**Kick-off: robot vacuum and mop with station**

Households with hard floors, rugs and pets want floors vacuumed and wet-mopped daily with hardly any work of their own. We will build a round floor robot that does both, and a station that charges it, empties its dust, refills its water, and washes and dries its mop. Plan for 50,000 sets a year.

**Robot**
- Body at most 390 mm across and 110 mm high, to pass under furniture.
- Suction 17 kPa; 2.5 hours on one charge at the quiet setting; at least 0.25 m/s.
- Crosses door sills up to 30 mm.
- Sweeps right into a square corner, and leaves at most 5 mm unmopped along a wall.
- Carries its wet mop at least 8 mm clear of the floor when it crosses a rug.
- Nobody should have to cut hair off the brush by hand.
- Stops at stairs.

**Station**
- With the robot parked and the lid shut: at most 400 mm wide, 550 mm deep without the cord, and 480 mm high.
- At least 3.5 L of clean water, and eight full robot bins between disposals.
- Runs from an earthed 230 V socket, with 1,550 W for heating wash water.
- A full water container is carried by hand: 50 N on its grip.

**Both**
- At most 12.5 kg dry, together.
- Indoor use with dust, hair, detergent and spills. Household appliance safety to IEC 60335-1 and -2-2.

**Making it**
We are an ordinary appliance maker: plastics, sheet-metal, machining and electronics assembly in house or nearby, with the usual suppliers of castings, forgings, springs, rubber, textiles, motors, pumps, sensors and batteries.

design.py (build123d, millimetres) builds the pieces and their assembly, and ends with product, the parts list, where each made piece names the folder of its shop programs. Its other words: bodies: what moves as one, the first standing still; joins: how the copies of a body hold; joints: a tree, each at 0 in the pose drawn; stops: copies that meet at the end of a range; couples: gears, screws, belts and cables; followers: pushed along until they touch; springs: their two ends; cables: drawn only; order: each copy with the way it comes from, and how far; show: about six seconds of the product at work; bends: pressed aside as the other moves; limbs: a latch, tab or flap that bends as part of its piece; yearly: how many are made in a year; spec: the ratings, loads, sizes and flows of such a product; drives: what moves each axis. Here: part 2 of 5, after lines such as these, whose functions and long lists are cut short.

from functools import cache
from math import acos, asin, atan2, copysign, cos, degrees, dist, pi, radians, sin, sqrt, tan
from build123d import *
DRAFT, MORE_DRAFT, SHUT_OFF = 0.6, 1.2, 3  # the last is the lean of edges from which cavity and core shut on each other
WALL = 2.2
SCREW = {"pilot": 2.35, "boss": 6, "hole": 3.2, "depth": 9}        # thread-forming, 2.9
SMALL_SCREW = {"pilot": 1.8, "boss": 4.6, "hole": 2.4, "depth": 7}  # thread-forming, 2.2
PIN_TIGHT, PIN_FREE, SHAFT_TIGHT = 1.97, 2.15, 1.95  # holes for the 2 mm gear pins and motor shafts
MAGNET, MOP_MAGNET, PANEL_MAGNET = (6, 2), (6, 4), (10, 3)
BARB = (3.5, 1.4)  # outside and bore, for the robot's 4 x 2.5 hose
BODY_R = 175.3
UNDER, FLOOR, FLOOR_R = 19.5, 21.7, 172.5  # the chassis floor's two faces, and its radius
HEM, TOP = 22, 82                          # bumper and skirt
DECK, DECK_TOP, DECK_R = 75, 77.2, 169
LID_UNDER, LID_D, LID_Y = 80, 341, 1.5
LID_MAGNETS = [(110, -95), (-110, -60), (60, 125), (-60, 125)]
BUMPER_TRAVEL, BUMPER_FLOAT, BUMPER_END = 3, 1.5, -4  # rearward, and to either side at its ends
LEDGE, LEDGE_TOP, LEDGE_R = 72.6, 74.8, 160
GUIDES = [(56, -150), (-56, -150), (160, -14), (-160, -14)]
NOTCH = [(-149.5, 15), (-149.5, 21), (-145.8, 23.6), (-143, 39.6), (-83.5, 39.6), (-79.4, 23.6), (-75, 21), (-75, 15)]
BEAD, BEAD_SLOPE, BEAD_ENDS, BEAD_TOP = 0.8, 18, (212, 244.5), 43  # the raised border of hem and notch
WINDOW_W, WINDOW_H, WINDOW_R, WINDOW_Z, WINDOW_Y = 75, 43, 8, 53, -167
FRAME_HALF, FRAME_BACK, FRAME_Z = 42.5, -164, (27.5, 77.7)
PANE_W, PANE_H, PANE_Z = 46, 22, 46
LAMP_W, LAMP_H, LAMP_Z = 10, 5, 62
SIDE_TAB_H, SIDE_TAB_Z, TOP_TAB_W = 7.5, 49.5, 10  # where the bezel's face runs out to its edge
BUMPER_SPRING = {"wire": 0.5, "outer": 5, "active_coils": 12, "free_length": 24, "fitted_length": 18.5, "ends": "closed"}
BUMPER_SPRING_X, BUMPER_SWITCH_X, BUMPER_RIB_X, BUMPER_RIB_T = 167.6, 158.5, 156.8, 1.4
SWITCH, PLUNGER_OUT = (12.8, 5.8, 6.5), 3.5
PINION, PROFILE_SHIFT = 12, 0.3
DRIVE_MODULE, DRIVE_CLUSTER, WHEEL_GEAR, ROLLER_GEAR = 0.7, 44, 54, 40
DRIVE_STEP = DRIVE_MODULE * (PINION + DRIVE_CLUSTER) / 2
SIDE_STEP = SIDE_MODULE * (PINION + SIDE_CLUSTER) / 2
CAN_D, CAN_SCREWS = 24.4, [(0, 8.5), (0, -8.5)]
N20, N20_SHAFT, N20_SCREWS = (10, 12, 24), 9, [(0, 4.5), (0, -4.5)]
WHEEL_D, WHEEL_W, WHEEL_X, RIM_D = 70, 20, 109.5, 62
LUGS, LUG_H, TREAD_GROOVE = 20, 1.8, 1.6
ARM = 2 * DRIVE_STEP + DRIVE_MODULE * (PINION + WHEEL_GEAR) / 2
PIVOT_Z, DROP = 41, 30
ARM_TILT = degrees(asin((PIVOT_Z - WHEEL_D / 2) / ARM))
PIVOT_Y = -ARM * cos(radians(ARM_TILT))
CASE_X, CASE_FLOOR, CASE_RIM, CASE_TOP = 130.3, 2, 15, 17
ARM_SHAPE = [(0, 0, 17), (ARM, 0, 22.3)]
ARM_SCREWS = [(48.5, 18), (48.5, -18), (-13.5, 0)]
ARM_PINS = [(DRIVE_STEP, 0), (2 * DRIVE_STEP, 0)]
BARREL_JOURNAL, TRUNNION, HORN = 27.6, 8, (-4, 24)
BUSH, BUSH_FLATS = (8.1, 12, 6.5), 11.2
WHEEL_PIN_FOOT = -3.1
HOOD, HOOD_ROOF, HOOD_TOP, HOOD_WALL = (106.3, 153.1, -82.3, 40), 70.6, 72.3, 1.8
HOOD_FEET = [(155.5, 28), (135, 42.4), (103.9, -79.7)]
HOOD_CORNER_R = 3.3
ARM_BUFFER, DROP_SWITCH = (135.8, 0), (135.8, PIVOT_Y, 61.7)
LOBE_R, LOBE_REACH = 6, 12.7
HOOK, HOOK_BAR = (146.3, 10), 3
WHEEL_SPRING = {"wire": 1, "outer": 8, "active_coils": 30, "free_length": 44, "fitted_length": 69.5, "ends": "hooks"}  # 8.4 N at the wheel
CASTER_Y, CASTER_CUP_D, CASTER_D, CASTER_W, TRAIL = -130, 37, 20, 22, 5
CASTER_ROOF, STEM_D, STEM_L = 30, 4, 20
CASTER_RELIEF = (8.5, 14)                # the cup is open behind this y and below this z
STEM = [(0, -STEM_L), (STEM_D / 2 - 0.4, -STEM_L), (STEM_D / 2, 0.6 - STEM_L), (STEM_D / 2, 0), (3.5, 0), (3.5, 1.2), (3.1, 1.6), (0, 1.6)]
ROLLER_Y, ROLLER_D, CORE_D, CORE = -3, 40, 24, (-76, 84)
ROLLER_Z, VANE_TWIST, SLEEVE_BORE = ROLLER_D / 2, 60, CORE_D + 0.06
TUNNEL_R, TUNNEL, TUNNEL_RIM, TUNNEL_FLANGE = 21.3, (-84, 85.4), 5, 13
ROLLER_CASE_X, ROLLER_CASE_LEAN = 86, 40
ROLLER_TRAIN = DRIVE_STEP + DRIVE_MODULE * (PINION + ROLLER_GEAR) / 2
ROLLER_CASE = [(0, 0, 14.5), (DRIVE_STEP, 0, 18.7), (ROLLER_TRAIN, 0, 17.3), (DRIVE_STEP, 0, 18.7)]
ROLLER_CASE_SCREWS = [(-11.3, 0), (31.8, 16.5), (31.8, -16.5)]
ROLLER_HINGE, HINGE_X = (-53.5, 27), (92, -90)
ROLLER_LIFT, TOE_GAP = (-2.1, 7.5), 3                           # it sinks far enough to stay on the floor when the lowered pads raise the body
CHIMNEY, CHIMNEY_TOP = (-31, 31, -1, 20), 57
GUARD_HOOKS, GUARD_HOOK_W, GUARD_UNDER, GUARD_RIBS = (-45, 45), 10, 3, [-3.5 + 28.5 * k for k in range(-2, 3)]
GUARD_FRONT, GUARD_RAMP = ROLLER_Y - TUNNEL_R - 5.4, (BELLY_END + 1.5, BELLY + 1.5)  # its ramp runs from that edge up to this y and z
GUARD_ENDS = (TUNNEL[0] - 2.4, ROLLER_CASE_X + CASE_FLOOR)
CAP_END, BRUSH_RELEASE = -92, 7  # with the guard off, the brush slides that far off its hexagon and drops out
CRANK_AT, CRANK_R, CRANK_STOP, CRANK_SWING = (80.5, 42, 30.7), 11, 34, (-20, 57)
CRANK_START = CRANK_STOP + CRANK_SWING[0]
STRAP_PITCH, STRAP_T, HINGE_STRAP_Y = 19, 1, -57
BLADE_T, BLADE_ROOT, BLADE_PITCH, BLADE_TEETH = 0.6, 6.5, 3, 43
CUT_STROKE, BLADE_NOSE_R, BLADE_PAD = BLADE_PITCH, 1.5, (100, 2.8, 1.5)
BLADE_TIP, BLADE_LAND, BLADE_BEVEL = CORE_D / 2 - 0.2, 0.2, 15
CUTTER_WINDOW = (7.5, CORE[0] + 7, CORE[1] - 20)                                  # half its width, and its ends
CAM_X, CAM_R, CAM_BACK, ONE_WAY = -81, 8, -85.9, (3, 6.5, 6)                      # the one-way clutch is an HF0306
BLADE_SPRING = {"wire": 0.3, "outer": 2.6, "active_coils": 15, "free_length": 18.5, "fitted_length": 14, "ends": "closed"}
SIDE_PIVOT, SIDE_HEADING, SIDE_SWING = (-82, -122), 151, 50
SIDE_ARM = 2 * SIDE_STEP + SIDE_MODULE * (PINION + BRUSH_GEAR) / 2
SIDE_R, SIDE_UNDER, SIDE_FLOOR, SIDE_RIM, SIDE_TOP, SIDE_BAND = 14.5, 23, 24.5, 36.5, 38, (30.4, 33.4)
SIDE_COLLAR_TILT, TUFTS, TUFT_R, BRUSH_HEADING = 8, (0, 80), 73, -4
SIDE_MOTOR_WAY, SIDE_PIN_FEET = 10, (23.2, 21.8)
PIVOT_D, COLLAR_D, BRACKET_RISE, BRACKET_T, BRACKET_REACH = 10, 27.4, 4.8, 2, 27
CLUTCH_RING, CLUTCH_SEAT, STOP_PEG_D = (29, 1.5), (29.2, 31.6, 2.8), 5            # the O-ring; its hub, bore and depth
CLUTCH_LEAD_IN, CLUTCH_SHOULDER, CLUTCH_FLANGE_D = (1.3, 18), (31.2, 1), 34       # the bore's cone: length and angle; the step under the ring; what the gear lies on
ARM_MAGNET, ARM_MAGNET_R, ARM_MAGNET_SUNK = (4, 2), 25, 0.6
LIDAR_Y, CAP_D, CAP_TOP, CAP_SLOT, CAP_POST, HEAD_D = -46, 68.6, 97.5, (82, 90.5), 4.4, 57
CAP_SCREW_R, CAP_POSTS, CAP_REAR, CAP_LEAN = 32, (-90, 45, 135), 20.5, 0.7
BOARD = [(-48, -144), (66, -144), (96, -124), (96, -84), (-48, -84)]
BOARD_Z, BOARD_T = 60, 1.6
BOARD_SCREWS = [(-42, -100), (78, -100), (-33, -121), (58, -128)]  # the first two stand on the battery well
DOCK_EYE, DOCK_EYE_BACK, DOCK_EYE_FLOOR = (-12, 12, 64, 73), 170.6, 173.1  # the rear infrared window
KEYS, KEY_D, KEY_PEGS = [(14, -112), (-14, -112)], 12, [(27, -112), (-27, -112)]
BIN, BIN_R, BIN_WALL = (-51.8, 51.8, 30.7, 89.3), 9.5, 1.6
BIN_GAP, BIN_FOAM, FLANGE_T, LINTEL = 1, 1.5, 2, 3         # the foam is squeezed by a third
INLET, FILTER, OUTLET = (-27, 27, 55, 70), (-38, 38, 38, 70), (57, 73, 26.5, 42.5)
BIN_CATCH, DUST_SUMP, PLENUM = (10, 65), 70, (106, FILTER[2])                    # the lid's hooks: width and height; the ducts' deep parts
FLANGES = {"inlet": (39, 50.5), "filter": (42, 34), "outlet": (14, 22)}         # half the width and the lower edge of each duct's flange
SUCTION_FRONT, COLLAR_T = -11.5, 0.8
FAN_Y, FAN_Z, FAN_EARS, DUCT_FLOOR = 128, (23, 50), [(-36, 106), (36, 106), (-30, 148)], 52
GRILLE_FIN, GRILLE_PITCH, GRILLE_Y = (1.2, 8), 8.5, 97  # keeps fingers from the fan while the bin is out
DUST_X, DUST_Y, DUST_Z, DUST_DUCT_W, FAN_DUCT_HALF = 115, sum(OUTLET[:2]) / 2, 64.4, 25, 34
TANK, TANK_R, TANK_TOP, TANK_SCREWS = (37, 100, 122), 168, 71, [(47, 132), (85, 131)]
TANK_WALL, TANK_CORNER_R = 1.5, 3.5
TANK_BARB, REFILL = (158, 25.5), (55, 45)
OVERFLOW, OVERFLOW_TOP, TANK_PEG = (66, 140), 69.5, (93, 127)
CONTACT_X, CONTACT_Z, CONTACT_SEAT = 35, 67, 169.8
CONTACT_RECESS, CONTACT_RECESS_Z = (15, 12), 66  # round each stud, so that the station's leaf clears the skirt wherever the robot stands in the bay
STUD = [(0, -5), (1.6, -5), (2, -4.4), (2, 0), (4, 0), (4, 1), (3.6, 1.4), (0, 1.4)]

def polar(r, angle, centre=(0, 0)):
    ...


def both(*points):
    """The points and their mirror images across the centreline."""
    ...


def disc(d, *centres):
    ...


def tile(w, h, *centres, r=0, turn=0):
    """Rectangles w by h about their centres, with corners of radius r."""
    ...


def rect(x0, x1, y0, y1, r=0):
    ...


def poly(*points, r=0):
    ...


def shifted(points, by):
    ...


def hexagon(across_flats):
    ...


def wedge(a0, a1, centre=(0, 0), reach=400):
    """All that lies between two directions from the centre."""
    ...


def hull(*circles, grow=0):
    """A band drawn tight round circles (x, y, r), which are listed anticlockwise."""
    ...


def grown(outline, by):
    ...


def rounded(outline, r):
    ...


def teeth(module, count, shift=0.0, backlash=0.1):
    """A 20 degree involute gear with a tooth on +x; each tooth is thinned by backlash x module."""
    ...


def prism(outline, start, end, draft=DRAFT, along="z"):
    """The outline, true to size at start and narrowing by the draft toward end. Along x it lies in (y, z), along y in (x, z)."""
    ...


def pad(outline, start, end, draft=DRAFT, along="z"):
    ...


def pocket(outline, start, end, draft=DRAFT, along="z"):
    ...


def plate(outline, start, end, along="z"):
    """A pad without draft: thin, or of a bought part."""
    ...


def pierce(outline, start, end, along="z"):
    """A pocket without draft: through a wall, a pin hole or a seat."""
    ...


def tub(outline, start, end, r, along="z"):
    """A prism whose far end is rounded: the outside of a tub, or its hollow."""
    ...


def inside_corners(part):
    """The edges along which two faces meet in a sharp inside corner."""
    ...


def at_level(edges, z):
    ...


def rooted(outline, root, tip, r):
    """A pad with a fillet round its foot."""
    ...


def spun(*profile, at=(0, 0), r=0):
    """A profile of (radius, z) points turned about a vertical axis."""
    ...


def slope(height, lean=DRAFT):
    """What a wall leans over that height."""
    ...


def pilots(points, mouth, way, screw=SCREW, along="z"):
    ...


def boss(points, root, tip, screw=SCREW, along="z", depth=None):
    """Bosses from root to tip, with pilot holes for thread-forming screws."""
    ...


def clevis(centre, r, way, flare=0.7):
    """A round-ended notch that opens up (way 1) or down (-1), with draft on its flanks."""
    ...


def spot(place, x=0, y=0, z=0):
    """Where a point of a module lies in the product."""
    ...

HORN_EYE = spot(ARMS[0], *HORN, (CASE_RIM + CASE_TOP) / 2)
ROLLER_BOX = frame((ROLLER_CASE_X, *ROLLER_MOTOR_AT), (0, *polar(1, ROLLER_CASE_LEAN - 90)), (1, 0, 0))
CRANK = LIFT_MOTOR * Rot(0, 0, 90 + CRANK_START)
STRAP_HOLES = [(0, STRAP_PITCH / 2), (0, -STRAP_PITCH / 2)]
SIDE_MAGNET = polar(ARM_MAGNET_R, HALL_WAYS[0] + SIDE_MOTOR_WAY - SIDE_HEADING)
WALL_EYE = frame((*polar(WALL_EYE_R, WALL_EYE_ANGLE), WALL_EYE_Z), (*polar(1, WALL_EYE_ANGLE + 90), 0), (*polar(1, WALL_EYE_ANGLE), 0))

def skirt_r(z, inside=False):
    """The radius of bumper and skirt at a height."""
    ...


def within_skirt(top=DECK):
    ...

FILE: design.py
def skirt_openings():
    return tile(3.5, 21, *[(x, 37) for x in range(-18, 19, 6)], r=1.75) + disc(10, REFILL) + tile(DUST_DUCT_W - 3, 20, (DUST_X, DUST_Z), r=5) + rect(*DOCK_EYE, r=3)


def contact_recesses():
    return tile(*CONTACT_RECESS, *both((CONTACT_X, CONTACT_RECESS_Z)), r=2)


def dock_eye_outline(grow):
    return grown(rect(*DOCK_EYE, r=3), grow)


def make_dock_window():
    with BuildPart() as window:
        add(prism(dock_eye_outline(1.5), DOCK_EYE_BACK, 180, 0, "y") & within_skirt())
        add(prism(dock_eye_outline(-0.12), DOCK_EYE_BACK, 180, along="y") & spun((0, 0), (skirt_r(0), 0), (skirt_r(TOP), TOP), (0, TOP)))
        pierce(dock_eye_outline(-1.5), DOCK_EYE_BACK, DOCK_EYE_FLOOR, "y")
    return window.part


def make_top_cover():
    with BuildPart() as cover:
        add(spun((0, LID_UNDER), (LID_D / 2, LID_UNDER), (LID_D / 2, TOP - 0.5), (LID_D / 2 - 0.5, TOP), (0, TOP), at=(0, LID_Y)))
        plate(disc(MAGNET[0] + 3.4, *LID_MAGNETS) - disc(MAGNET[0] + 0.1, *LID_MAGNETS), LID_UNDER, LID_UNDER - MAGNET[1])
        plate((disc(326, (0, LID_Y)) - disc(323, (0, LID_Y))) & wedge(80, 100), LID_UNDER, DECK_TOP + 0.1)
        pierce(disc(CAP_D + 0.8, (0, LIDAR_Y)) + disc(KEY_D + 0.6, *KEYS) + tile(36, 8, (0, LID_Y + LID_D / 2), r=4), LID_UNDER, TOP)
    return cover.part


def window_outline(grow=0, wider=0):
    return tile(WINDOW_W + 2 * (grow + wider), WINDOW_H + 2 * grow, (0, WINDOW_Z), r=WINDOW_R + grow)


def window_funnel():
    return Solid.make_loft([(Plane.XZ.offset(-y) * outline).face().outer_wire() for y, outline in ((WINDOW_Y, window_outline(0.2)), (WINDOW_Y - 9, window_outline(2.6, 20)))])


def wall_eye_funnel():
    return Solid.make_loft([(WALL_EYE * Pos(0, 0, out) * tile(w, h, r=r)).face().outer_wire() for out, w, h, r in ((0.8, 20, 34.5, 4), (5.4, 39, 43, 8))])


def bead(z):
    return skirt_r(z) + BEAD


def notch_border():
    border = spun((BODY_R - 1.2, HEM), (bead(HEM), HEM), (bead(BEAD_TOP), BEAD_TOP), (BODY_R - 1.2, BEAD_TOP + 5.4))
    border &= prism(wedge(BEAD_ENDS[0] - 3, BEAD_ENDS[1] + 3), HEM, TOP, 0)
    for angle, side in zip(BEAD_ENDS, (-1, 1)):
        border = border.split(Plane((*polar(bead(HEM), angle), HEM), z_dir=(*polar(1, angle + side * BEAD_SLOPE), 0.1)), Keep.BOTTOM)
    return border


def between_ribs():
    """The room between the ribs at the bumper's two ends, whose edges lean inward."""
    top = BUMPER_RIB_X - slope(LEDGE - HEM, SHUT_OFF)
    return prism(poly((-BUMPER_RIB_X, HEM), (BUMPER_RIB_X, HEM), (top, LEDGE), (-top, LEDGE)), BUMPER_END - 10, 100, 0, "y")


def make_bumper():
    before = lambda y: prism(rect(-200, 200, -200, y), HEM, TOP)
    front_half = before(BUMPER_END)
    with BuildPart() as bumper:
        add(spun((skirt_r(HEM, True), HEM), (bead(HEM), HEM), (bead(25.2), 25.2), (skirt_r(28), 28), (skirt_r(TOP), TOP), (skirt_r(LEDGE, True) + 0.1, TOP),
                 (skirt_r(LEDGE, True), LEDGE_TOP), (skirt_r(LEDGE, True), LEDGE)) & front_half)
        add(notch_border())
        # The ledge slides on the front posts and floats on the rear ones, so that a push from the side rocks it back onto that side's switch
        ledge = disc(2 * BODY_R - 3) - disc(2 * LEDGE_R) + tile(18, 18, *shifted(GUIDES, (0, -BUMPER_TRAVEL / 2)), r=5)
        middles = shifted(GUIDES, (0, -BUMPER_TRAVEL / 2))
        slots = tile(6.3, 6.1 + BUMPER_TRAVEL, *middles[:2], r=3.15) + tile(6.3 + 2 * BUMPER_FLOAT, 6.1 + BUMPER_TRAVEL, *middles[2:], r=3)
        add((prism(ledge - rect(-FRAME_HALF + 1, FRAME_HALF - 1, -200, 0) - slots, LEDGE, LEDGE_TOP, 0) & front_half).solids())
        add(((within_skirt(LEDGE) & front_half) - before(BUMPER_END - BUMPER_RIB_T) - between_ribs()).solids())  # ribs for springs and switches
        # front window, sunk in a funnel
        backing = rect(-FRAME_HALF, FRAME_HALF, -180, FRAME_BACK)
        add((prism(backing, LEDGE_TOP, FRAME_Z[0]) + prism(backing, LEDGE_TOP, FRAME_Z[1], 0)) & Solid.make_cylinder(BODY_R - 1.5, TOP))
        add(window_funnel(), mode=Mode.SUBTRACT)
        pierce(window_outline(0.2), WINDOW_Y, WINDOW_Y + 1.5, "y")
        pierce(window_outline(-2.5), WINDOW_Y, FRAME_BACK + 1, "y")
        add(wall_eye_funnel(), mode=Mode.SUBTRACT)
        pierce(poly(*NOTCH, r=2), -60, -180, "y")
    return bumper.part


def make_bezel():
    with BuildPart() as bezel:
        plate(window_outline(), WINDOW_Y + 1.5, WINDOW_Y, "y")
        tabs = tile(WINDOW_W, SIDE_TAB_H, (0, SIDE_TAB_Z)) + tile(TOP_TAB_W, WINDOW_H, (0, WINDOW_Z + 5))
        plate(window_outline(-1.6) + (window_outline(-0.4) & tabs), WINDOW_Y, WINDOW_Y - 0.6, "y")
        pierce(tile(PANE_W + 0.1, PANE_H + 0.1, (0, PANE_Z), r=3.5) + tile(LAMP_W + 0.1, LAMP_H + 0.1, (0, LAMP_Z), r=1), WINDOW_Y - 0.6, WINDOW_Y + 0.5, "y")
        pierce(tile(PANE_W - 3, PANE_H - 3, (0, PANE_Z), r=2) + tile(LAMP_W - 2.4, LAMP_H - 2.4, (0, LAMP_Z), r=0.5), WINDOW_Y, WINDOW_Y + 1.5, "y")
    return bezel.part


def make_camera_pane():
    with BuildPart() as pane:
        plate(tile(PANE_W, PANE_H, r=3.5), 0, 1.1)
    return pane.part


def make_lamp_lens():
    with BuildPart() as lens:
        plate(tile(LAMP_W, LAMP_H, r=1), 0, 1.1)
        plate(tile(LAMP_W - 2.4, LAMP_H - 2.6, r=0.4), 1.1, 1.4)
    return lens.part


def make_wall_pane():
    with BuildPart() as pane:
        plate(tile(29, 39, r=5), 0, 4)
        add(WALL_EYE.inverse() * within_skirt(), mode=Mode.INTERSECT)
    return pane.part


def cap_room():
    return tub(disc(CAP_D - 3.6), DECK_TOP, CAP_TOP - 2, 0.9)


def cap_slots():
    """The three slots, each with the way that its slide draws."""
    low, high = CAP_SLOT
    slots = [(name, prism(rect(-50, CAP_REAR, low - 0.2, high + 0.2, r=2), side * 60, side * CAP_POST / 2, along="x")
              & prism(rect(side * CAP_POST / 2, side * 70, low - 0.2, high + 0.2, r=2.4), -50, 50, 0, "y")) for name, side in (("+X", 1), ("-X", -1))]
    return [(name, slot - cap_room()) for name, slot in slots + [("+Y", prism(rect(-CAP_REAR, CAP_REAR, low - 0.2, high + 0.2, r=2), 60, 15, along="y"))]]


def make_lidar_cap():
    r, rim = CAP_D / 2 + 0.2, CAP_SLOT[1] + 0.5
    with BuildPart() as cap:
        add(spun((0, DECK_TOP), (r, DECK_TOP), (r - slope(rim - DECK_TOP), rim), (r - slope(rim - DECK_TOP) - CAP_LEAN, CAP_TOP), (0, CAP_TOP)))
        fillet(cap.edges().sort_by(Axis.Z)[-1], 0.8)
        add(cap_room(), mode=Mode.SUBTRACT)
        add([slot for _, slot in cap_slots()], mode=Mode.SUBTRACT)
        for a in CAP_POSTS:
            pad(tile(4.4, CAP_POST + 0.1, polar(CAP_SCREW_R - 0.5, a), turn=a), CAP_TOP - 2, DECK_TOP)
        pilots([polar(CAP_SCREW_R, a) for a in CAP_POSTS], DECK_TOP, 1, SMALL_SCREW)
    return cap.part


def make_key_pad():
    with BuildPart() as keys:
        plate(tile(62, 22, (0, KEYS[0][1]), r=8) - disc(3, *KEY_PEGS), DECK - 1.2, DECK)
        pad(disc(KEY_D, *KEYS), DECK, TOP)
        pocket(disc(KEY_D - 3.4, *KEYS), DECK - 1.2, TOP - 2)
        pad(disc(3.6, *KEYS), TOP - 2, BOARD_Z + BOARD_T + 5.3)
    return keys.part


def make_contact_stud():
    with BuildPart() as stud:
        add(spun(*STUD))
    return stud.part


def make_main_board():
    with BuildPart() as board:
        plate(poly(*BOARD) - disc(SCREW["hole"], *BOARD_SCREWS), 0, BOARD_T)
    return board.part


def coil(spring):
    with BuildPart() as tube:
        plate(disc(spring["outer"]) - disc(spring["outer"] - 2 * spring["wire"]), 0, spring["fitted_length"])
    return tube.part


def make_bumper_spring():
    return coil(BUMPER_SPRING)


# ---------------------------------------------------------------- air and water in the robot


def bin_outline(grow=0):
    return grown(rect(*BIN, r=BIN_R), grow) if grow else rect(*BIN, r=BIN_R)


def bin_well():
    """The well's plan: it leaves room for the gaskets on three sides, and guides the bin on the fourth."""
    return rect(BIN[0] - 0.2, BIN[1] + BIN_GAP, BIN[2] - BIN_GAP, BIN[3] + BIN_GAP, r=BIN_R)


def bin_room():
    return prism(bin_well(), DECK, FLOOR)


def beside_bin(name, half, near, far):
    """A strip in plan along one of the bin's faces, between two distances from it."""
    return {"inlet": rect(-half, half, BIN[2] - near, BIN[2] - far), "filter": rect(-half, half, BIN[3] + near, BIN[3] + far),
            "outlet": rect(BIN[1] + near, BIN[1] + far, DUST_Y - half, DUST_Y + half)}[name]


def between_flange_edges(name, play=0):
    """A duct's flange widens upward from its lower edge."""
    half, low = FLANGES[name]
    return prism(beside_bin(name, half + play, -20, 6), low - play, DECK, -SHUT_OFF)


def on_bin(window, grow=0):
    """A window's outline as it lies on its face of the bin."""
    half = (window[1] - window[0]) / 2 + grow
    return rect(-half, half, window[2] - grow - DECK, window[3] + grow - DECK, r=3)


def bin_windows():
    """Inlet, filter seat, emptying outlet and the windows for the lid's hooks, each with the way that its slide draws."""
    room = prism(bin_outline(-BIN_WALL), DECK, FLOOR + BIN_WALL)
    catch = tile(BIN_CATCH[0] + 1, 3.6, (sum(BIN[2:]) / 2, BIN_CATCH[1] - 1.7), r=0.4)
    return [("-Y", prism(rect(*INLET, r=4), 0, BIN[2] + 5, 0, "y") - room), ("+Y", prism(rect(*FILTER, r=3), 120, BIN[3] - 5, 0, "y") - room),
            ("+X", prism(rect(*OUTLET, r=3) + catch, 80, BIN[1] - 5, 0, "x") - room), ("-X", prism(catch, -80, BIN[0] + 5, 0, "x") - room)]


def make_bin():
    with BuildPart() as cup:
        add(tub(bin_outline(), DECK, FLOOR, WALL / 2 + 0.1))
        add(tub(bin_outline(-BIN_WALL), DECK, FLOOR + BIN_WALL, BIN_WALL / 2), mode=Mode.SUBTRACT)
        add([solid for _, window in bin_windows() for solid in window.solids()], mode=Mode.SUBTRACT)
    return cup.part


def make_bin_lid():  # comes off when the hook on the robot's right is pressed in
    middle, (width, catch), face = (BIN[2] + BIN[3]) / 2, BIN_CATCH, BIN[1] - BIN_WALL - 0.1
    hook = [(0, DECK), (-0.1, catch), (0.7, catch), (0.7, catch - 0.6), (-0.3, catch - 3), (-1.15, catch - 3), (-1.3, DECK)]
    with BuildPart() as lid:
        plate(bin_outline(), DECK, DECK + 1.8)
        pad(bin_outline(-BIN_WALL - 0.1) - bin_outline(-BIN_WALL - 1.4) - beside_bin("inlet", INLET[1] + 3, 0, -6) - tile(200, width + 3, (0, middle)), DECK, DECK - 3)
        for side in (1, -1):
            add(prism(poly(*[(side * (face + out), z) for out, z in hook]), BIN[2], BIN[3], 0, "y") & prism(tile(200, width, (0, middle)), DECK, catch - 4))
        for y in (middle - 10, middle + 10):  # finger wells beside the grip
            rooted(tile(44, 17, (0, y), r=5), DECK, DECK - 9, 0.8)
            add(tub(tile(41, 14, (0, y), r=3.5), DECK + 1.8, DECK - 7.5, 0.8), mode=Mode.SUBTRACT)
        plate(tile(41, 2.4, (0, middle), r=1.2), DECK + 1.8, LID_UNDER - 0.2)
    return lid.part


def make_bin_flap():
    with BuildPart() as flap:
        plate(on_bin(OUTLET, 1.7), 0, 1)
    return flap.part


def make_inlet_flap():
    with BuildPart() as flap:
        plate(rect(INLET[0] - 2, INLET[1] + 2, INLET[2] - 2 - DECK, -0.5, r=2), 0, 0.5)
    return flap.part


def bin_gasket(name, window):
    half, low = FLANGES[name]
    with BuildPart() as gasket:
        plate(rect(0.5 - half, half - 0.5, low + 0.5 - DECK, 0, r=3) - window, 0, BIN_FOAM)
    return gasket.part


def make_inlet_gasket():
    return bin_gasket("inlet", on_bin(INLET))


def make_filter_gasket():  # it also covers the joint between filter and bin
    return bin_gasket("filter", on_bin(FILTER, -2))


def make_outlet_gasket():
    return bin_gasket("outlet", on_bin(OUTLET, 2.2))


def duct_mouth(name, room):
    """Gives a trough its flange toward the bin, and hollows it."""
    half, low = FLANGES[name]
    add(prism(beside_bin(name, half + 5, -1, BIN_GAP + FLANGE_T), DECK, low) & between_flange_edges(name))
    add(room, mode=Mode.SUBTRACT)
    add(bin_room(), mode=Mode.SUBTRACT)


def suction_outline(inset=0):
    half = FLANGES["inlet"][0] - inset
    return rect(-half, half, SUCTION_FRONT + inset, 60, r=6 - inset)

def suction_duct_room():
    chamber = suction_outline(1.8) & rect(-50, 50, -50, BIN[2] - BIN_GAP - FLANGE_T)
    return prism(chamber + rect(*INLET[:2], 0, BIN[2] + 5), DECK, DUCT_FLOOR + 1.8)


def make_suction_duct():  # the roller's chimney rises and falls through its floor
    x0, x1, y0, y1 = CHIMNEY
    with BuildPart() as duct:
        pad(suction_outline() & rect(-50, 50, -50, BIN[2]), DECK, DUCT_FLOOR)
        duct_mouth("inlet", suction_duct_room())
        fillet(inside_corners(duct.part).filter_by(lambda edge: edge.center().Y < BIN[2] - 6), 0.9)
        pierce(rect(x0 - 3.5, x1 + 3.5, y0 - 6.5, y1 + 3, r=2), DUCT_FLOOR, DUCT_FLOOR + 2)
    return duct.part


def make_suction_collar():  # a rubber lip round the chimney
    with BuildPart() as collar:
        plate((suction_outline(0.5) & rect(-50, 50, -50, BIN[2] - 4)) - grown(rect(*CHIMNEY), -0.25), 0, COLLAR_T)
    return collar.part


def fan_duct_outline(grow=0):
    return rect(-FAN_DUCT_HALF - grow, FAN_DUCT_HALF + grow, 60 - grow, FAN_Y + 19.5 + grow, r=20 + grow)


def plenum_outline(grow=0):
    """Behind the filter the duct reaches down to its lower edge, round the front of the fan."""
    return rect(-FAN_DUCT_HALF - grow, FAN_DUCT_HALF + grow, 80, PLENUM[0] - 1.8 + grow) - disc(68 - 2 * grow, (0, FAN_Y))


def fan_duct_room():
    return prism(fan_duct_outline(), DECK, DUCT_FLOOR + 1.8) + prism(plenum_outline(), DECK, PLENUM[1])


def make_fan_duct():
    with BuildPart() as duct:
        pad(fan_duct_outline(1.8) & rect(-40, 40, BIN[3], 200), DECK, DUCT_FLOOR)
        pad(plenum_outline(1.8) & rect(-40, 40, BIN[3], 200), DECK, PLENUM[1] - 1.8)
        duct_mouth("filter", fan_duct_room())
        fillet(inside_corners(duct.part), 0.9)
        fins = tile(*GRILLE_FIN, *[(k * GRILLE_PITCH, GRILLE_Y) for k in range(-3, 4)])
        add((prism(fins, DECK, PLENUM[1], -DRAFT) & fan_duct_room()).solids())
        fillet(inside_corners(duct.part), 0.6)
        pierce(disc(30, (0, FAN_Y)), DUCT_FLOOR, DUCT_FLOOR + 2)
    return duct.part


def make_fan_gasket():
    with BuildPart() as gasket:
        plate(disc(42) - disc(30), 0, 3)
    return gasket.part


def dust_path(half):
    """The emptying duct's plan: sideways from the bin, then round to the rear."""
    bend = (DUST_X - 28, DUST_Y + 28)
    return (rect(40, bend[0], DUST_Y - half, DUST_Y + half) + rect(DUST_X - half, DUST_X + half, bend[1], 160)
            + ((disc(2 * (28 + half), bend) - disc(2 * (28 - half), bend)) & rect(bend[0], 200, 0, bend[1])))


def dust_sump(inset=0):
    """The duct's first part, which reaches down to the outlet at the bin's floor."""
    half = DUST_DUCT_W / 2 - inset
    return rect(40, DUST_SUMP - inset, DUST_Y - half, DUST_Y + half, r=5 - inset)


def dust_duct_room():
    return prism(dust_path(DUST_DUCT_W / 2 - 1.7), DECK, DUCT_FLOOR + 1.8, SHUT_OFF) + prism(dust_sump(1.7), DECK, FLANGES["outlet"][1] + 1.8)


def make_dust_duct():
    with BuildPart() as duct:
        pad(dust_path(DUST_DUCT_W / 2) & rect(BIN[1], 200, 0, 200) & disc(2 * skirt_r(DECK, True) - 0.1), DECK, DUCT_FLOOR)
        pad(dust_sump() & rect(BIN[1], 200, 0, 200), DECK, FLANGES["outlet"][1])
        duct_mouth("outlet", dust_duct_room())
        fillet(at_level(inside_corners(duct.part), DUCT_FLOOR + 1.8) + at_level(inside_corners(duct.part), FLANGES["outlet"][1] + 1.8), 0.9)
    return duct.part


def tank_outline(inset=0):
    return rounded(rect(TANK[0] + inset, TANK[1] - inset, TANK[2] + inset, 200) & disc(2 * (TANK_R - inset)), TANK_CORNER_R - inset)


def tank_room():
    return tub(tank_outline(TANK_WALL), TANK_TOP, FLOOR + TANK_WALL, TANK_WALL / 2)


def make_water_tank():  # 70 mL
    with BuildPart() as tank:
        add(tub(tank_outline(), TANK_TOP, FLOOR, 1.5 * TANK_WALL))
        pad(disc(BARB[0], TANK_BARB), TANK[0] + 1, TANK[0] - 5, along="x")
        add(tank_room(), mode=Mode.SUBTRACT)
        pad(disc(SCREW["boss"], *TANK_SCREWS), FLOOR + 1, FLOOR + SCREW["depth"] + 1.5)
        # the standpipe vents the tank, and lets an overfill out through the floor, onto the left pad and into the wash tray
        pad(disc(6.6, OVERFLOW), OVERFLOW_TOP, FLOOR + 1, -DRAFT)
        fillet(at_level(inside_corners(tank.part), FLOOR + TANK_WALL), TANK_WALL / 2)
        pilots(TANK_SCREWS, FLOOR, 1)
        plate(disc(7.4, OVERFLOW) + disc(3, TANK_PEG), FLOOR, UNDER)
        pocket(disc(5, OVERFLOW), UNDER, OVERFLOW_TOP)
        pocket(disc(BARB[1], TANK_BARB), TANK[0] - 5, TANK[0] + 3, along="x")
        pierce(disc(8, REFILL), 170, 150, "y")
    return tank.part


def make_water_tank_lid():
    with BuildPart() as lid:
        plate(tank_outline(), TANK_TOP, TANK_TOP + 1.6)
        plate(tank_outline(1.6) - tank_outline(2.8), TANK_TOP, TANK_TOP - 2)
    return lid.part


# ---------------------------------------------------------------- wheels and caster


def pinion(module, width):
    with BuildPart() as gear:
        plate(teeth(module, PINION, PROFILE_SHIFT) - disc(SHAFT_TIGHT), 0, width)
    return gear.part


def cluster(module, count, width, length):
    with BuildPart() as gear:
        plate(teeth(module, count, -PROFILE_SHIFT), 0, width)
        pierce(disc(module * (count - 7)) - disc(module * (PINION + 4)), width - 1.5, width)
        plate(teeth(module, PINION, PROFILE_SHIFT), width, length)
        pierce(disc(PIN_FREE), 0, length)
    return gear.part


def make_drive_pinion():
    return pinion(DRIVE_MODULE, 4)


@cache
def make_drive_cluster():
    return cluster(DRIVE_MODULE, DRIVE_CLUSTER, 3.6, 8)


@cache
def make_wheel_gear():
    with BuildPart() as gear:
        plate(teeth(DRIVE_MODULE, WHEEL_GEAR, -PROFILE_SHIFT), 10.7, 14.6)
        pierce(disc(31) - disc(9), 12.7, 14.6)
        plate(disc(6), 14.6, CASE_TOP)
        pad(disc(10.5), 10.7, BUSH[2] + 0.2)
        pad(disc(8), BUSH[2] + 0.2, -5)
        pad(disc(7.7) & tile(6, 10), -5, -14)
        pocket(disc(3.8), CASE_TOP, -3.5)
        pilots([(0, 0)], -14, 1)
    return gear.part


def bush_outline(tight=0, at=(0, 0)):
    return disc(BUSH[1] - tight, at) & tile(BUSH_FLATS - tight, 2 * BUSH[1], at)


def make_bush():  # its flats keep it from turning; it lies between the seat's shoulder and the gear
    with BuildPart() as bush:
        plate(bush_outline() - disc(BUSH[0]), 0, BUSH[2])
    return bush.part


def gear_case(shape, screws, output):
    """Wall, screw bosses and bush seat of a gear case, on a floor that is there."""
    add(prism(hull(*shape), CASE_FLOOR, CASE_RIM) - prism(hull(*shape, grow=-1.8), CASE_RIM, CASE_FLOOR))
    boss(screws, CASE_FLOOR, CASE_RIM, SMALL_SCREW, depth=11)
    pad(disc(BUSH[1] + 2.6, output), CASE_FLOOR, BUSH[2])


def gear_case_holes(output, pins, foot):
    """The bush's seat with its shoulder, the pins' seats down to their foot, and the motor's holes."""
    with BuildPart() as holes:
        plate(bush_outline(0.06, output), 0, BUSH[2])
        plate(disc(BUSH[0] + 0.5, output), -2, 0)
        plate(disc(PIN_TIGHT, *pins), foot, CASE_RIM)
        plate(disc(3.2, *CAN_SCREWS) + disc(6.6), -1, CASE_FLOOR)
    return holes.part


def gear_lid(shape, screws, pins):
    plate(hull(*shape) + disc(SMALL_SCREW["boss"] + 0.6, *screws), CASE_RIM, CASE_TOP)
    plate(disc(5, *pins), CASE_TOP, CASE_TOP + 1.2)
    pierce(disc(SMALL_SCREW["hole"], *screws), CASE_RIM, CASE_TOP)


@cache
def make_wheel_case():
    journal = HOOD[0] + HOOD_WALL + 0.5 - CASE_X
    with BuildPart() as case:
        pad(hull(*ARM_SHAPE, grow=slope(CASE_FLOOR)) + disc(SMALL_SCREW["boss"] + 0.6, *ARM_SCREWS), 0, CASE_FLOOR)
        gear_case(ARM_SHAPE, ARM_SCREWS, (ARM, 0))
        plate(disc(5, ARM_PINS[0]), CASE_FLOOR, 2.4)
        pad(disc(5, ARM_PINS[1]), CASE_FLOOR, 6.5)
        pad(disc(5, *ARM_PINS), 0, WHEEL_PIN_FOOT - 1)
        plate(disc(BUSH[1] + 2.6, (ARM, 0)), 0, -1.2)
        # one lobe presses the drop switch over the last third of the drop; the other does so on the robot's other side
        lobes = disc(2 * LOBE_R, *[polar(LOBE_REACH, side * (90 + ARM_TILT + DROP)) for side in (1, -1)])
        pad(lobes - hull(*ARM_SHAPE, grow=-1), 0, 9)
        # the barrel round the motor is the arm's inner journal
        pad(disc(BARREL_JOURNAL + 2), 0, journal)
        pad(disc(BARREL_JOURNAL), journal, journal - 2.8)
        pocket(disc(CAN_D + 0.7), journal - 2.8, 0)
        add(gear_case_holes((ARM, 0), ARM_PINS, WHEEL_PIN_FOOT).solids(), mode=Mode.SUBTRACT)
    return case.part


@cache
def make_left_wheel_lid():
    shoulder = HOOD[1] - HOOD_WALL - 0.45 - CASE_X
    with BuildPart() as lid:
        gear_lid(ARM_SHAPE, ARM_SCREWS, ARM_PINS)
        plate(hull((*HORN, 4), (-4, 10, 6)) - disc(2.4, HORN), CASE_RIM, CASE_TOP)
        pad(disc(5, ARM_PINS[0]), CASE_RIM, 10.7)
        plate(disc(5, ARM_PINS[1]), CASE_RIM, 14.7)
        pad(disc(TRUNNION + 3), CASE_TOP, shoulder)
        plate(disc(TRUNNION), shoulder, shoulder + 2.5)
        pocket(disc(TRUNNION - 3), CASE_RIM, shoulder + 0.7)
        pierce(disc(2.05, *ARM_PINS), 10, CASE_TOP + 0.1)
        pierce(disc(6.2, (ARM, 0)), CASE_RIM, CASE_TOP)
    return lid.part


def make_right_wheel_lid():
    return mirror(make_left_wheel_lid(), Plane.XZ)


def hood_notches():
    """The upper halves of the arm's two bearings."""
    return [prism(clevis((PIVOT_Y, PIVOT_Z), d / 2 + 0.1, -1, slope(40, SHUT_OFF)), x - 6, x + 6, 0, "x") & prism(tile(9, 60, (x, PIVOT_Y)), FLOOR, PIVOT_Z + d / 2 + 1, SHUT_OFF)
            for x, d in ((HOOD[0], BARREL_JOURNAL), (HOOD[1], TRUNNION))]


def hook_window():
    """The opening through which the spring is laid in and hooked on horn and bar."""
    over_spring = rect(HOOK[0] - 4.2, HOOK[0] + 4.2, HORN_EYE[1] - 4, HOOK[1] - 0.5)
    return prism(tile(3.3, 8.3, (HOOK[0], HOOK[1] + 3)), HORN_EYE[2] + HOOK_BAR / 2, HOOD_TOP + 5, -SHUT_OFF) + prism(over_spring, HOOD_ROOF - HOOD_WALL / 2, HOOD_TOP + 5, -SHUT_OFF)


@cache
def make_left_hood():
    outline = lambda inset: rounded(rect(HOOD[0] + inset, HOOD[1] - inset, HOOD[2] + inset, HOOD[3] - inset) & disc(341.4 - 2 * inset), HOOD_CORNER_R - inset)
    bar = HORN_EYE[2] - HOOK_BAR / 2
    with BuildPart() as hood:
        add(tub(outline(0), FLOOR, HOOD_TOP, 1.5 * HOOD_WALL))
        pad(disc(SCREW["boss"], *HOOD_FEET), FLOOR, FLOOR + SCREW["depth"] + 1.5)
        add(tub(outline(HOOD_WALL), FLOOR, HOOD_ROOF, HOOD_WALL / 2), mode=Mode.SUBTRACT)
        pilots(HOOD_FEET, FLOOR, 1)
        add(hood_notches(), mode=Mode.SUBTRACT)
        # the arm's upper stop, and the drop switch's pocket
        for at, under in ((ARM_BUFFER, WHEEL_D / 2 + ARM_SHAPE[1][2] + 0.1), (DROP_SWITCH[:2], DROP_SWITCH[2] - 1.5)):
            pad(tile(SWITCH[1] + 3.6, SWITCH[0] + 3.6, at), HOOD_ROOF, under)
            fillet(at_level(inside_corners(hood.part), HOOD_ROOF), HOOD_WALL / 2)
            pocket(tile(SWITCH[1] + 0.1, SWITCH[0] + 0.1, at), under + 1.5, HOOD_TOP, -DRAFT)
        pierce(disc(3, DROP_SWITCH[:2]), DROP_SWITCH[2], DROP_SWITCH[2] - 3)
        # the spring's bar, between two ribs
        pad(tile(7, 16, (HOOK[0], HOOK[1] + 8)), HOOD_ROOF, bar)
        pocket(tile(3, 11, (HOOK[0], HOOK[1] + HOOK_BAR + 5.5)), bar, HOOD_ROOF)
        add(hook_window(), mode=Mode.SUBTRACT)
    return hood.part


def make_right_hood():
    return mirror(make_left_hood(), Plane.YZ)


def make_wheel_spring():
    return coil(WHEEL_SPRING)


RIM_CROWN = [(RIM_D / 2 - 0.15, 0), (RIM_D / 2, WHEEL_W / 2), (RIM_D / 2 - 0.15, WHEEL_W)]


@cache
def make_wheel_hub():
    web, inner = (4.8, 6.8), RIM_D / 2 - 2
    with BuildPart() as hub:
        add(spun(*RIM_CROWN, (inner + 0.2, WHEEL_W), (inner, web[1]), (0, web[1]), (0, web[0]), (inner, web[0]), (inner + 0.1, 0)))
        pad(disc(12), web[1], 15.8)
        for a in range(0, 360, 60):
            pad(tile(inner - 4, 1.6, polar(inner / 2 + 3, a), turn=a), web[1], 13)
        fillet(inside_corners(hub.part), 1)
        pocket(disc(7.76) & tile(6.06, 10), 15.8, web[1])
        pierce(disc(SCREW["hole"]), *web)
    return hub.part


@cache
def make_tyre():
    root, row = WHEEL_D / 2 - LUG_H, (WHEEL_W - TREAD_GROOVE) / 2
    with BuildPart() as tyre:
        add(spun(*RIM_CROWN, (root, WHEEL_W), (root, 0)))
        for start, stagger in ((0, 0), (WHEEL_W - row, 0.5)):
            lugs = [wedge(360 * (k + stagger - 0.32) / LUGS, 360 * (k + stagger + 0.32) / LUGS, reach=WHEEL_D) for k in range(LUGS)]
            plate((disc(WHEEL_D) - disc(2 * root - 1)) & (Sketch() + lugs), start, start + row)
    return tyre.part


def caster_pocket(grow=0):
    """The room for the roller in the swivelling cup."""
    return prism(tile(CASTER_W + 0.5 + 2 * grow, CASTER_D + 1.6 + 2 * grow, (0, TRAIL), r=5 + grow), 6, CASTER_D + 0.7 + grow)


def caster_relief(grow=0):
    """Behind the axle the cup is cut away, where the roller's room would leave its wall a feather edge."""
    return prism(rect(-CASTER_CUP_D, CASTER_CUP_D, CASTER_RELIEF[0] - grow, CASTER_CUP_D), 6, CASTER_RELIEF[1] + grow)


def make_caster_cup():
    r = CASTER_CUP_D / 2
    body = spun((0, 7), (r - 3, 7), (r - 0.15, 14), (r, 26), (0, 26))
    with BuildPart() as cup:
        add(body)
        add(spun((0, 9), (r - 4.2, 9), (r - 2, 14.4), (r - 1.8, 26), (0, 26)) - caster_pocket(2) - caster_relief(2), mode=Mode.SUBTRACT)
        pad(disc(8.4), CASTER_D + 2, CASTER_ROOF)
        add(caster_pocket() + caster_relief(), mode=Mode.SUBTRACT)
        pierce(disc(STEM_D - 0.06), CASTER_ROOF, CASTER_D + 2)
        pierce(disc(2.95, (TRAIL, CASTER_D / 2)), -r, r, "x")
    return cup.part


def make_caster_roller():
    r, half = CASTER_D / 2, CASTER_W / 2
    with BuildPart() as roller:
        with BuildSketch(Plane.XZ):
            with BuildLine():
                crown = ThreePointArc((r - 3.5, -half), (r, 0), (r - 3.5, half))
                Polyline(crown @ 1, (0, half), (0, -half), crown @ 0)
            make_face()
        revolve()
        for side in (1, -1):
            pocket(disc(2 * r - 9.6) - disc(6), side * half, side * 1)
            pocket(disc(3.38), side * half, 0)
    return roller.part


def make_caster_stem():
    with BuildPart() as stem:
        add(spun(*STEM))
    return stem.part


# ---------------------------------------------------------------- main roller


def tunnel(r, low, lean=1):
    """The tunnel's section: a half round on legs that spread by the draft."""
    return hull((ROLLER_Y, ROLLER_Z, r), (ROLLER_Y, ROLLER_Z - 60, r + lean * 0.7)) & rect(-60, 60, low, 60)


def housing_ends():
    """What lies beyond the tunnel's two ends, where slides form the side plates."""
    return [prism(rect(end - side * slope(35), side * 200, -120, 120), TUNNEL_RIM - 35, 70) for end, side in zip(TUNNEL, (-1, 1))]


def cap_outline(grow=0):
    """The end cap's arch, about the roller's axis: it stands on the guard."""
    r = CORE_D / 2 + grow
    return disc(2 * r) + rect(-r, r, TUNNEL_RIM - ROLLER_Z - grow, 0)


def make_roller_housing():
    outer = TUNNEL_R + 2
    toe = poly(*shifted([(15, 0), (28.5, 0), (28.5, 4.5), (15, 9.5)], (0, FLOOR + TOE_GAP)))
    on_crank = spot(CRANK, CRANK_R)[2] + 2
    cheek = tunnel(outer + 0.3, TUNNEL_RIM) + hull((*ROLLER_HINGE, 4.5), (-20, 31, 7.5)) + toe
    tail = poly((15, on_crank), (37.5, on_crank), (37.5, on_crank + 3), (12, 37))
    case = Plane(ROLLER_BOX).location
    right, left = housing_ends()
    with BuildPart() as gearbox:
        gear_case(ROLLER_CASE, ROLLER_CASE_SCREWS, (ROLLER_TRAIN, 0))
        plate(hull(*ROLLER_CASE) + disc(SMALL_SCREW["boss"] + 0.6, *ROLLER_CASE_SCREWS), -2, CASE_FLOOR)
        pad(disc(5, (DRIVE_STEP, 0)), CASE_FLOOR, 6.2)
    holes = gear_case_holes((ROLLER_TRAIN, 0), [(DRIVE_STEP, 0)], 0.9)
    with BuildPart() as housing:
        plate(tunnel(outer, TUNNEL_FLANGE) + (tunnel(outer - 0.1, TUNNEL_RIM, -1) & rect(-60, 60, 0, TUNNEL_FLANGE)), TUNNEL[0] - 1.5, TUNNEL[1] + 1.5, "x")
        ears = tile(3, 2 * outer + 5.4, *both((GUARD_HOOKS[1] + GUARD_HOOK_W / 2 + 1.6, ROLLER_Y)))  # they locate the guard lengthwise by its hooks
        plate(tile(120, 2 * outer + 3, (0, ROLLER_Y)) + ears, TUNNEL_FLANGE, TUNNEL_FLANGE + 2)
        pad(rect(*CHIMNEY), CHIMNEY_TOP, TUNNEL_FLANGE + 2, -DRAFT)
        add((prism(cheek + tail, TUNNEL[1] - 1, ROLLER_CASE_X + CASE_FLOOR, 0, "x") + case * gearbox.part) & left)
        add(prism(cheek, TUNNEL[0] + 1, TUNNEL[0] - 2.4, 0, "x") & right)
        pad(disc(5, ROLLER_HINGE), ROLLER_CASE_X + CASE_FLOOR, HINGE_X[0] + 2.5, along="x")
        pad(disc(5, ROLLER_HINGE), TUNNEL[0] - 2.4, HINGE_X[1] - 2.5, along="x")
        add(tunnel_room(), mode=Mode.SUBTRACT)
        pocket(grown(rect(*CHIMNEY), -2), CHIMNEY_TOP, ROLLER_Z, -DRAFT)
        pierce(Pos(ROLLER_Y, ROLLER_Z) * cap_outline(0.15), TUNNEL[0] + 1, TUNNEL[0] - 3, "x")  # seat of the end cap
        add((case * holes).solids(), mode=Mode.SUBTRACT)
    return housing.part


def tunnel_room():
    return prism(tunnel(TUNNEL_R, -20), TUNNEL[0] - 1, TUNNEL[1] + 1, 0, "x") & prism(rect(TUNNEL[0] - slope(25), TUNNEL[1] + slope(25), -60, 60), -20, 50)


def make_roller_gear_lid():
    with BuildPart() as lid:
        gear_lid(ROLLER_CASE, ROLLER_CASE_SCREWS, [(DRIVE_STEP, 0)])
        pad(disc(3.6, (ROLLER_TRAIN, 0)), CASE_RIM, 10.5)  # takes the output gear's thrust
        plate(disc(5, (DRIVE_STEP, 0)), CASE_RIM, 14.6)
        pierce(disc(2.05, (DRIVE_STEP, 0)), 14, CASE_TOP + 0.1)
    return lid.part


def make_roller_gear():
    with BuildPart() as gear:
        plate(teeth(DRIVE_MODULE, ROLLER_GEAR, -PROFILE_SHIFT), BUSH[2] + 0.2, 10.3)
        pierce(disc(21) - disc(8), 8.7, 10.3)
        pad(disc(8), BUSH[2] + 0.2, -1.5)
        pad(hexagon(6.7), -1.5, -8.5)
        pocket(disc(3.4), -8.5, 8)
    return gear.part


def core_bore(grow=0):
    """The core's hollow, which goes round the cutter's channel."""
    return (disc(CORE_D - 4 + 2 * grow) & rect(-20, 20, -20, 7.4 + grow)) - rect(-3 + grow, 3 - grow, BLADE_ROOT - 2.2 + grow, 20)


def core_hollows():
    """The long hollow and the drive socket, each with the way that its slide draws."""
    start, end = CORE
    return [("-X", prism(core_bore(), start, 0, along="x") + prism(core_bore(-0.85), 0, end - 9.5, along="x")),
            ("+X", prism(core_bore() - disc(11) + hexagon(6.8), end, end - 7.5, along="x"))]


def make_roller_core():
    start, end = CORE
    spring_end, pad_half = end - 4, BLADE_PAD[0] / 2 + 0.2
    with BuildPart() as core:
        plate(disc(CORE_D), start, end, "x")
        add([solid for _, hollow in core_hollows() for solid in hollow.solids()], mode=Mode.SUBTRACT)
        pocket(rect(start + 7, spring_end - 16, -20, 20), CORE_D, 9.5)  # bares the cutter's teeth
        slot = rect(start - 1, spring_end - 13, -0.7, BLADE_T + 0.03) + rect(-pad_half, pad_half, -BLADE_T - 1, 0)
        pocket(slot + rect(spring_end - BLADE_SPRING["fitted_length"] - 1, spring_end, -1.4, 1.4), BLADE_ROOT, CORE_D, -DRAFT)
        pierce(tile(6.1, 1.2, (0, -0.1)), BLADE_ROOT, BLADE_ROOT - 1.2)  # takes the fixed blade's tab
    return core.part


def make_roller_plug():
    start = CORE[0]
    with BuildPart() as plug:
        plate(disc(CORE_D) - rect(-0.8, 0.8, BLADE_ROOT - 0.1, 20), start, start - 2, "x")
        plate(core_bore(-0.08) - core_bore(-1.3), start, start + 3, "x")
        plate(disc(8), start, start + 1.8, "x")
        plate(disc(10), start - 2, start - 3.6, "x")
        pierce(disc(6.98), start - 3.6, start - 0.6, "x")  # seat of the 683 bearing
        pierce(disc(5.4), start - 0.6, start + 1.8, "x")  # an anvil backs the inner ring through this hole while the pin is pressed in
    return plug.part


def make_roller_vanes():
    """A sleeve along z with three twisted vanes, and a window toward +y for the cutter."""
    start, end = CORE[0], CORE[1] - 1
    with BuildPart() as sleeve:
        for a in (180 - VANE_TWIST / 2, 270 - VANE_TWIST / 2, -VANE_TWIST / 2):
            vane = tile(8, 1.6, polar(ROLLER_D / 2 - 4, a), turn=a).face()
            add(Solid.extrude_linear_with_rotation(Pos(0, 0, start + 1) * vane, (0, 0, 0), (0, 0, end - start - 5), VANE_TWIST))
        plate(disc(CORE_D + 3), start, end)
        pierce(disc(SLEEVE_BORE), start, end)
        pierce(rect(-CUTTER_WINDOW[0], CUTTER_WINDOW[0], 0, 20), *CUTTER_WINDOW[1:])
    return sleeve.part


def blade_outline(fixed):
    """A comb of cutting teeth on a back, whose two ends lie under the sleeve; the sliding one has a round nose for the cam and a peg for the spring."""
    low, gullet, tip = BLADE_ROOT, 9.6, BLADE_TIP
    first, shoulder = CORE[0] + 8.5, CORE[1] - 4 - BLADE_SPRING["fitted_length"]
    comb = [(first + k * BLADE_PITCH + dx, z) for k in range(BLADE_TEETH) for dx, z in ((-1, gullet), (-0.45, tip), (0.45, tip), (1, gullet))]
    if fixed:
        return poly((first - 8, low), (first - 8, tip), (first - 4, tip), (first - 3, gullet), *comb, (shoulder - 5, gullet), (shoulder - 4, tip), (shoulder - 0.2, tip), (shoulder - 0.2, low),
                    (3, low), (3, low - 1.1), (-3, low - 1.1), (-3, low))
    nose, peg = CAM_X - CUT_STROKE / 2 + 0.05, low + BLADE_SPRING["outer"] / 2
    with BuildSketch() as outline:
        add(poly((nose, low), (nose, gullet), (CORE[0] - 2, gullet), (CORE[0], tip), (first - 4, tip), (first - 3, gullet), *comb,
                 (shoulder - 3, gullet), (shoulder - 2.5, tip), (shoulder, tip),
                 (shoulder, peg + 0.7), (shoulder + 8, peg + 0.7), (shoulder + 8, peg - 0.7), (shoulder, peg - 0.7), (shoulder, low)))
        fillet(outline.vertices().group_by(Axis.X)[0], BLADE_NOSE_R)
    return outline.sketch


def blade(fixed):
    """The teeth are bevelled on the side away from the other blade."""
    way, edge = (1, BLADE_LAND) if fixed else (-1, BLADE_T - BLADE_LAND)
    rise = way * tan(radians(BLADE_BEVEL))
    with BuildPart() as strip:
        plate(blade_outline(fixed), 0, BLADE_T)
        pierce(poly((BLADE_TIP + 0.5, edge - 0.5 * rise), (BLADE_TIP - 3, edge + 3 * rise), (BLADE_TIP + 0.5, edge + 3 * rise)), -100, 100, "x")
    return strip.part


def make_fixed_blade():
    return blade(True)


def make_sliding_blade():
    return blade(False)


def make_blade_spring():
    return coil(BLADE_SPRING)


def make_blade_pad():  # squeezed by a third, it presses the fixed blade on the sliding one
    with BuildPart() as strip:
        plate(tile(*BLADE_PAD[:2], r=0.5), 0, BLADE_PAD[2])
    return strip.part


def make_cutter_cam():
    """A face cam on a one-way clutch. In sweeping it turns with the roller and the blade rests; with the roller reversed at the station, it stands and strokes the blade."""
    rise, (_, seat, length) = CUT_STROKE / (2 * CAM_R), ONE_WAY
    under_face = prism(poly((-90, -12), (CAM_X + 12 * rise, -12), (CAM_X - 12 * rise, 12), (-90, 12)), -12, 12, 0, "y")
    with BuildPart() as cam:
        plate(disc(2 * CAM_R + 2.8), CAM_BACK + 0.3, CAM_BACK + 1.8, "x")
        add(prism(disc(2 * CAM_R + 2.8) - disc(2 * CAM_R - 2.8), CAM_BACK + 1.8, CAM_X + CUT_STROKE, along="x") & under_face)
        pad(disc(seat + 3), CAM_BACK, CAM_BACK + length, along="x")
        pierce(disc(seat - 0.04), CAM_BACK, CAM_BACK + length, "x")
    return cam.part


def make_roller_end_cap():  # its cup keeps dirt off the cam
    floor = CAM_BACK - 0.1
    with BuildPart() as cap:
        plate(cap_outline(), TUNNEL[0] - 2.4, TUNNEL[0] - 0.2, "x")
        plate(disc(CORE_D), floor - 2, TUNNEL[0] - 2.4, "x")
        pad(disc(CORE_D), TUNNEL[0] - 0.2, CORE[0] - 2.5, along="x")
        pad(disc(7), floor - 2, CAP_END, along="x")
        pocket(disc(2 * CAM_R + 4.6), CORE[0] - 2.5, floor, along="x")
        pierce(disc(2.95), CAP_END, floor, "x")
    return cap.part


def between_hook_edges(x):
    """The hooks narrow toward their tips, and have their full width at the housing's flange."""
    return prism(tile(GUARD_HOOK_W + 2 * slope(TUNNEL_FLANGE, SHUT_OFF), 80, (x, ROLLER_Y)), 0, ROLLER_Z, SHUT_OFF)


def guard_windows():
    """Through these the core forms the undersides of the barbs, and of the rear hooks' lugs."""
    reach, catch = TUNNEL_R + 3.6, TUNNEL_FLANGE + 2.05
    # each from the hook's face at y, over a width and away from the hook, down from z
    section = lambda y, width, away, z: poly((y, z), (y + away * width, z), (y + away * (width + slope(z, SHUT_OFF)), 0), (y - away * slope(z), 0))
    sections = [section(ROLLER_Y + side * reach, 1.3, -side, catch) for side in (1, -1)] + [section(ROLLER_Y + reach + 1.3, 2.1, 1, catch + 1)]
    return [prism(outline, x - 8, x + 8, 0, "x") & between_hook_edges(x) for x in GUARD_HOOKS for outline in sections]


def guard_ramp():
    """The section under the ramp, which leads a sill from the belly down to the guard."""
    return [(GUARD_FRONT, GUARD_UNDER), GUARD_RAMP]


def make_roller_guard():
    reach, catch = TUNNEL_R + 3.6, TUNNEL_FLANGE + 2.05
    profile = lambda side: [(-0.7, TUNNEL_RIM), (1.3 + 0.15 * (side < 0), TUNNEL_RIM), (1.3, catch + 1), (1.1, catch + 2.5), (0.3, catch + 2.5), (-0.6, catch + 0.5)]
    rear, ends = ROLLER_Y + reach, GUARD_ENDS
    with BuildPart() as guard:
        frame_outline = rect(ends[0], ROLLER_CASE_X - 4, GUARD_FRONT, rear + 1.8) + rect(CAP_END - 2.2, 0, ROLLER_Y - 12, ROLLER_Y + 12, r=2) + rect(*ends, GUARD_FRONT, GUARD_FRONT + 6)
        plate(frame_outline - tile(156, 29, (1, ROLLER_Y), r=4), GUARD_UNDER, TUNNEL_RIM)
        plate(poly(*guard_ramp(), *shifted(guard_ramp()[::-1], (0, TUNNEL_RIM - GUARD_UNDER))), *ends, "x")
        (foot, low), (nose, high) = guard_ramp()
        runner = poly((foot, low + 0.5), ((foot + nose) / 2, (low + high) / 2 - 1.2), (nose + 0.5, high + 0.2))
        add((prism(runner, *ends, 0, "x") & prism(tile(1.6, 40, *[(x, nose) for x in GUARD_RIBS]), high + 1, low)).solids())
        pad(tile(2, 14, (CAP_END - 1.1, ROLLER_Y)), TUNNEL_RIM, ROLLER_Z + 2)  # keeps the brush on its hexagon
        for x in GUARD_HOOKS:
            width = between_hook_edges(x)
            for side in (1, -1):
                add(prism(poly(*[(ROLLER_Y + side * (reach + out), z) for out, z in profile(side)]), x - 6, x + 6, 0, "x") & width)
            add(prism(rect(rear + 0.5, rear + 3.2, catch + 1, catch + 2.5), x - 6, x + 6, 0, "x") & width)  # a fingertip pulls the rear hook open by this lug
        add(guard_windows(), mode=Mode.SUBTRACT)
        pierce(tile(160, 1.5, (-1, ROLLER_Y + 18)), GUARD_UNDER, TUNNEL_RIM)
    return guard.part


def make_guard_lip():
    with BuildPart() as lip:
        plate(tile(160, 5, r=0.5), 0, 1.5)
    return lip.part


def n20_flat(grow=0):
    """The section of an N20 gearmotor's D shaft."""
    return disc(3 + 2 * grow) & rect(-2, 1 + grow, -2, 2)


def make_lift_crank():  # each of its two arms meets the chassis floor at one end of the swing
    with BuildPart() as crank:
        for a in (0, 180 - CRANK_STOP - CRANK_START + CRANK_SWING[1]):
            plate(hull((0, 0, 4), (*polar(CRANK_R, a), 2.8)), 1, 4)
        pad(disc(6.6), 4, N20_SHAFT - 0.5)
        pad(disc(4, (CRANK_R, 0)), 4, N20_SHAFT)
        pierce(n20_flat(-0.02), 1, N20_SHAFT)
    return crank.part


def make_strap():
    with BuildPart() as strap:
        plate(tile(7, STRAP_PITCH + 8, r=2) - disc(SCREW["hole"], *STRAP_HOLES), 0, STRAP_T)
    return strap.part

# ---------------------------------------------------------------- side brush


def swing_collar(centre, top):
    """The hub for the swing gear, and the journal by which a gear case is swung."""
    pad(disc(CLUTCH_SHOULDER[0], centre), top, top + CLUTCH_SHOULDER[1], MORE_DRAFT)
    pad(disc(CLUTCH_SEAT[0], centre), top, top + BRACKET_RISE - 0.15, MORE_DRAFT)
    pad(disc(COLLAR_D, centre), top + BRACKET_RISE - 0.15, top + BRACKET_RISE + BRACKET_T, MORE_DRAFT)
    pocket(disc(CAN_D + 0.6, centre), top + BRACKET_RISE + BRACKET_T, top, MORE_DRAFT)


def magnet_seat(at, top):
    """For the magnet by which the bracket's two sensors find an arm."""
    d, h = ARM_MAGNET
    plate(disc(d + 2.4, at), top, top + h - ARM_MAGNET_SUNK)
    pierce(disc(d - 0.08, at), top - ARM_MAGNET_SUNK, top + h)


def side_outline(grow=0):
    return tile(SIDE_ARM + 2 * (SIDE_R + grow), 2 * (SIDE_R + grow), (SIDE_ARM / 2, 0), r=SIDE_R + grow)


def make_side_arm():
    brush, pins = (SIDE_ARM, 0), [(SIDE_STEP, 0), (2 * SIDE_STEP, 0)]
    low, high = SIDE_BAND
    lean = Pos(SIDE_ARM, 0, SIDE_UNDER - 1.7) * Rot(0, 0, -SIDE_HEADING) * Rot(0, -SIDE_COLLAR_TILT, 0)
    with BuildPart() as arm:
        pad(side_outline(), low, SIDE_UNDER, MORE_DRAFT)
        chamfer(arm.faces().sort_by(Axis.Z)[0].edges(), 1)
        pad(side_outline(), low, SIDE_RIM, MORE_DRAFT)
        pad(side_outline(0.9) & rect(SIDE_ARM - 26, 70, -20, 20), low, high, 10)
        add(prism(disc(26.4, brush), SIDE_UNDER + 0.5, 18, MORE_DRAFT) & (lean * prism(tile(40, 40), 0, 10, 0)))  # slanted collar round the hub
        pocket(disc(23.9, brush), 18, SIDE_UNDER, MORE_DRAFT)
        pad(disc(PIVOT_D) + disc(STOP_PEG_D, pins[0]), SIDE_UNDER, UNDER)
        pad(disc(5.2, pins[1]), SIDE_UNDER, 21)
        pocket(side_outline(-1.5), SIDE_RIM, SIDE_FLOOR)
        pocket(disc(PIVOT_D - 3.4), SIDE_FLOOR, UNDER + 1.5)
        pad(disc(5, pins[0]), SIDE_FLOOR, 28.7)
        plate(disc(5, pins[1]), SIDE_FLOOR, 24.9)
        for pin, foot in zip(pins, SIDE_PIN_FEET):
            pierce(disc(PIN_TIGHT, pin), foot, SIDE_RIM)
        pierce(disc(19.7, brush), SIDE_UNDER, SIDE_FLOOR)
    return arm.part


def make_side_arm_lid():
    brush, pins = (SIDE_ARM, 0), [(SIDE_STEP, 0), (2 * SIDE_STEP, 0)]
    with BuildPart() as lid:
        pad(side_outline(-0.3) + disc(CLUTCH_FLANGE_D), SIDE_RIM, SIDE_TOP)
        plate(side_outline(-1.6) - side_outline(-2.6), SIDE_RIM, SIDE_RIM - 0.3)
        swing_collar((0, 0), SIDE_TOP)
        magnet_seat(SIDE_MAGNET, SIDE_TOP)
        pad(disc(5, pins[1]), SIDE_RIM, 32.4, MORE_DRAFT)
        pad((disc(21.2, brush) - disc(17.8, brush)) & wedge(-95, 95, brush, 30), SIDE_RIM, 28.6, MORE_DRAFT)  # keeps the output gear down
        pierce(disc(2.05, pins[0]), SIDE_RIM, 37.2)
        pierce(disc(2.05, pins[1]), 32.4, 35.9)
        pierce(disc(2.2, *CAN_SCREWS) + disc(6.6) + disc(8.4, brush), SIDE_RIM, SIDE_TOP)
    return lid.part
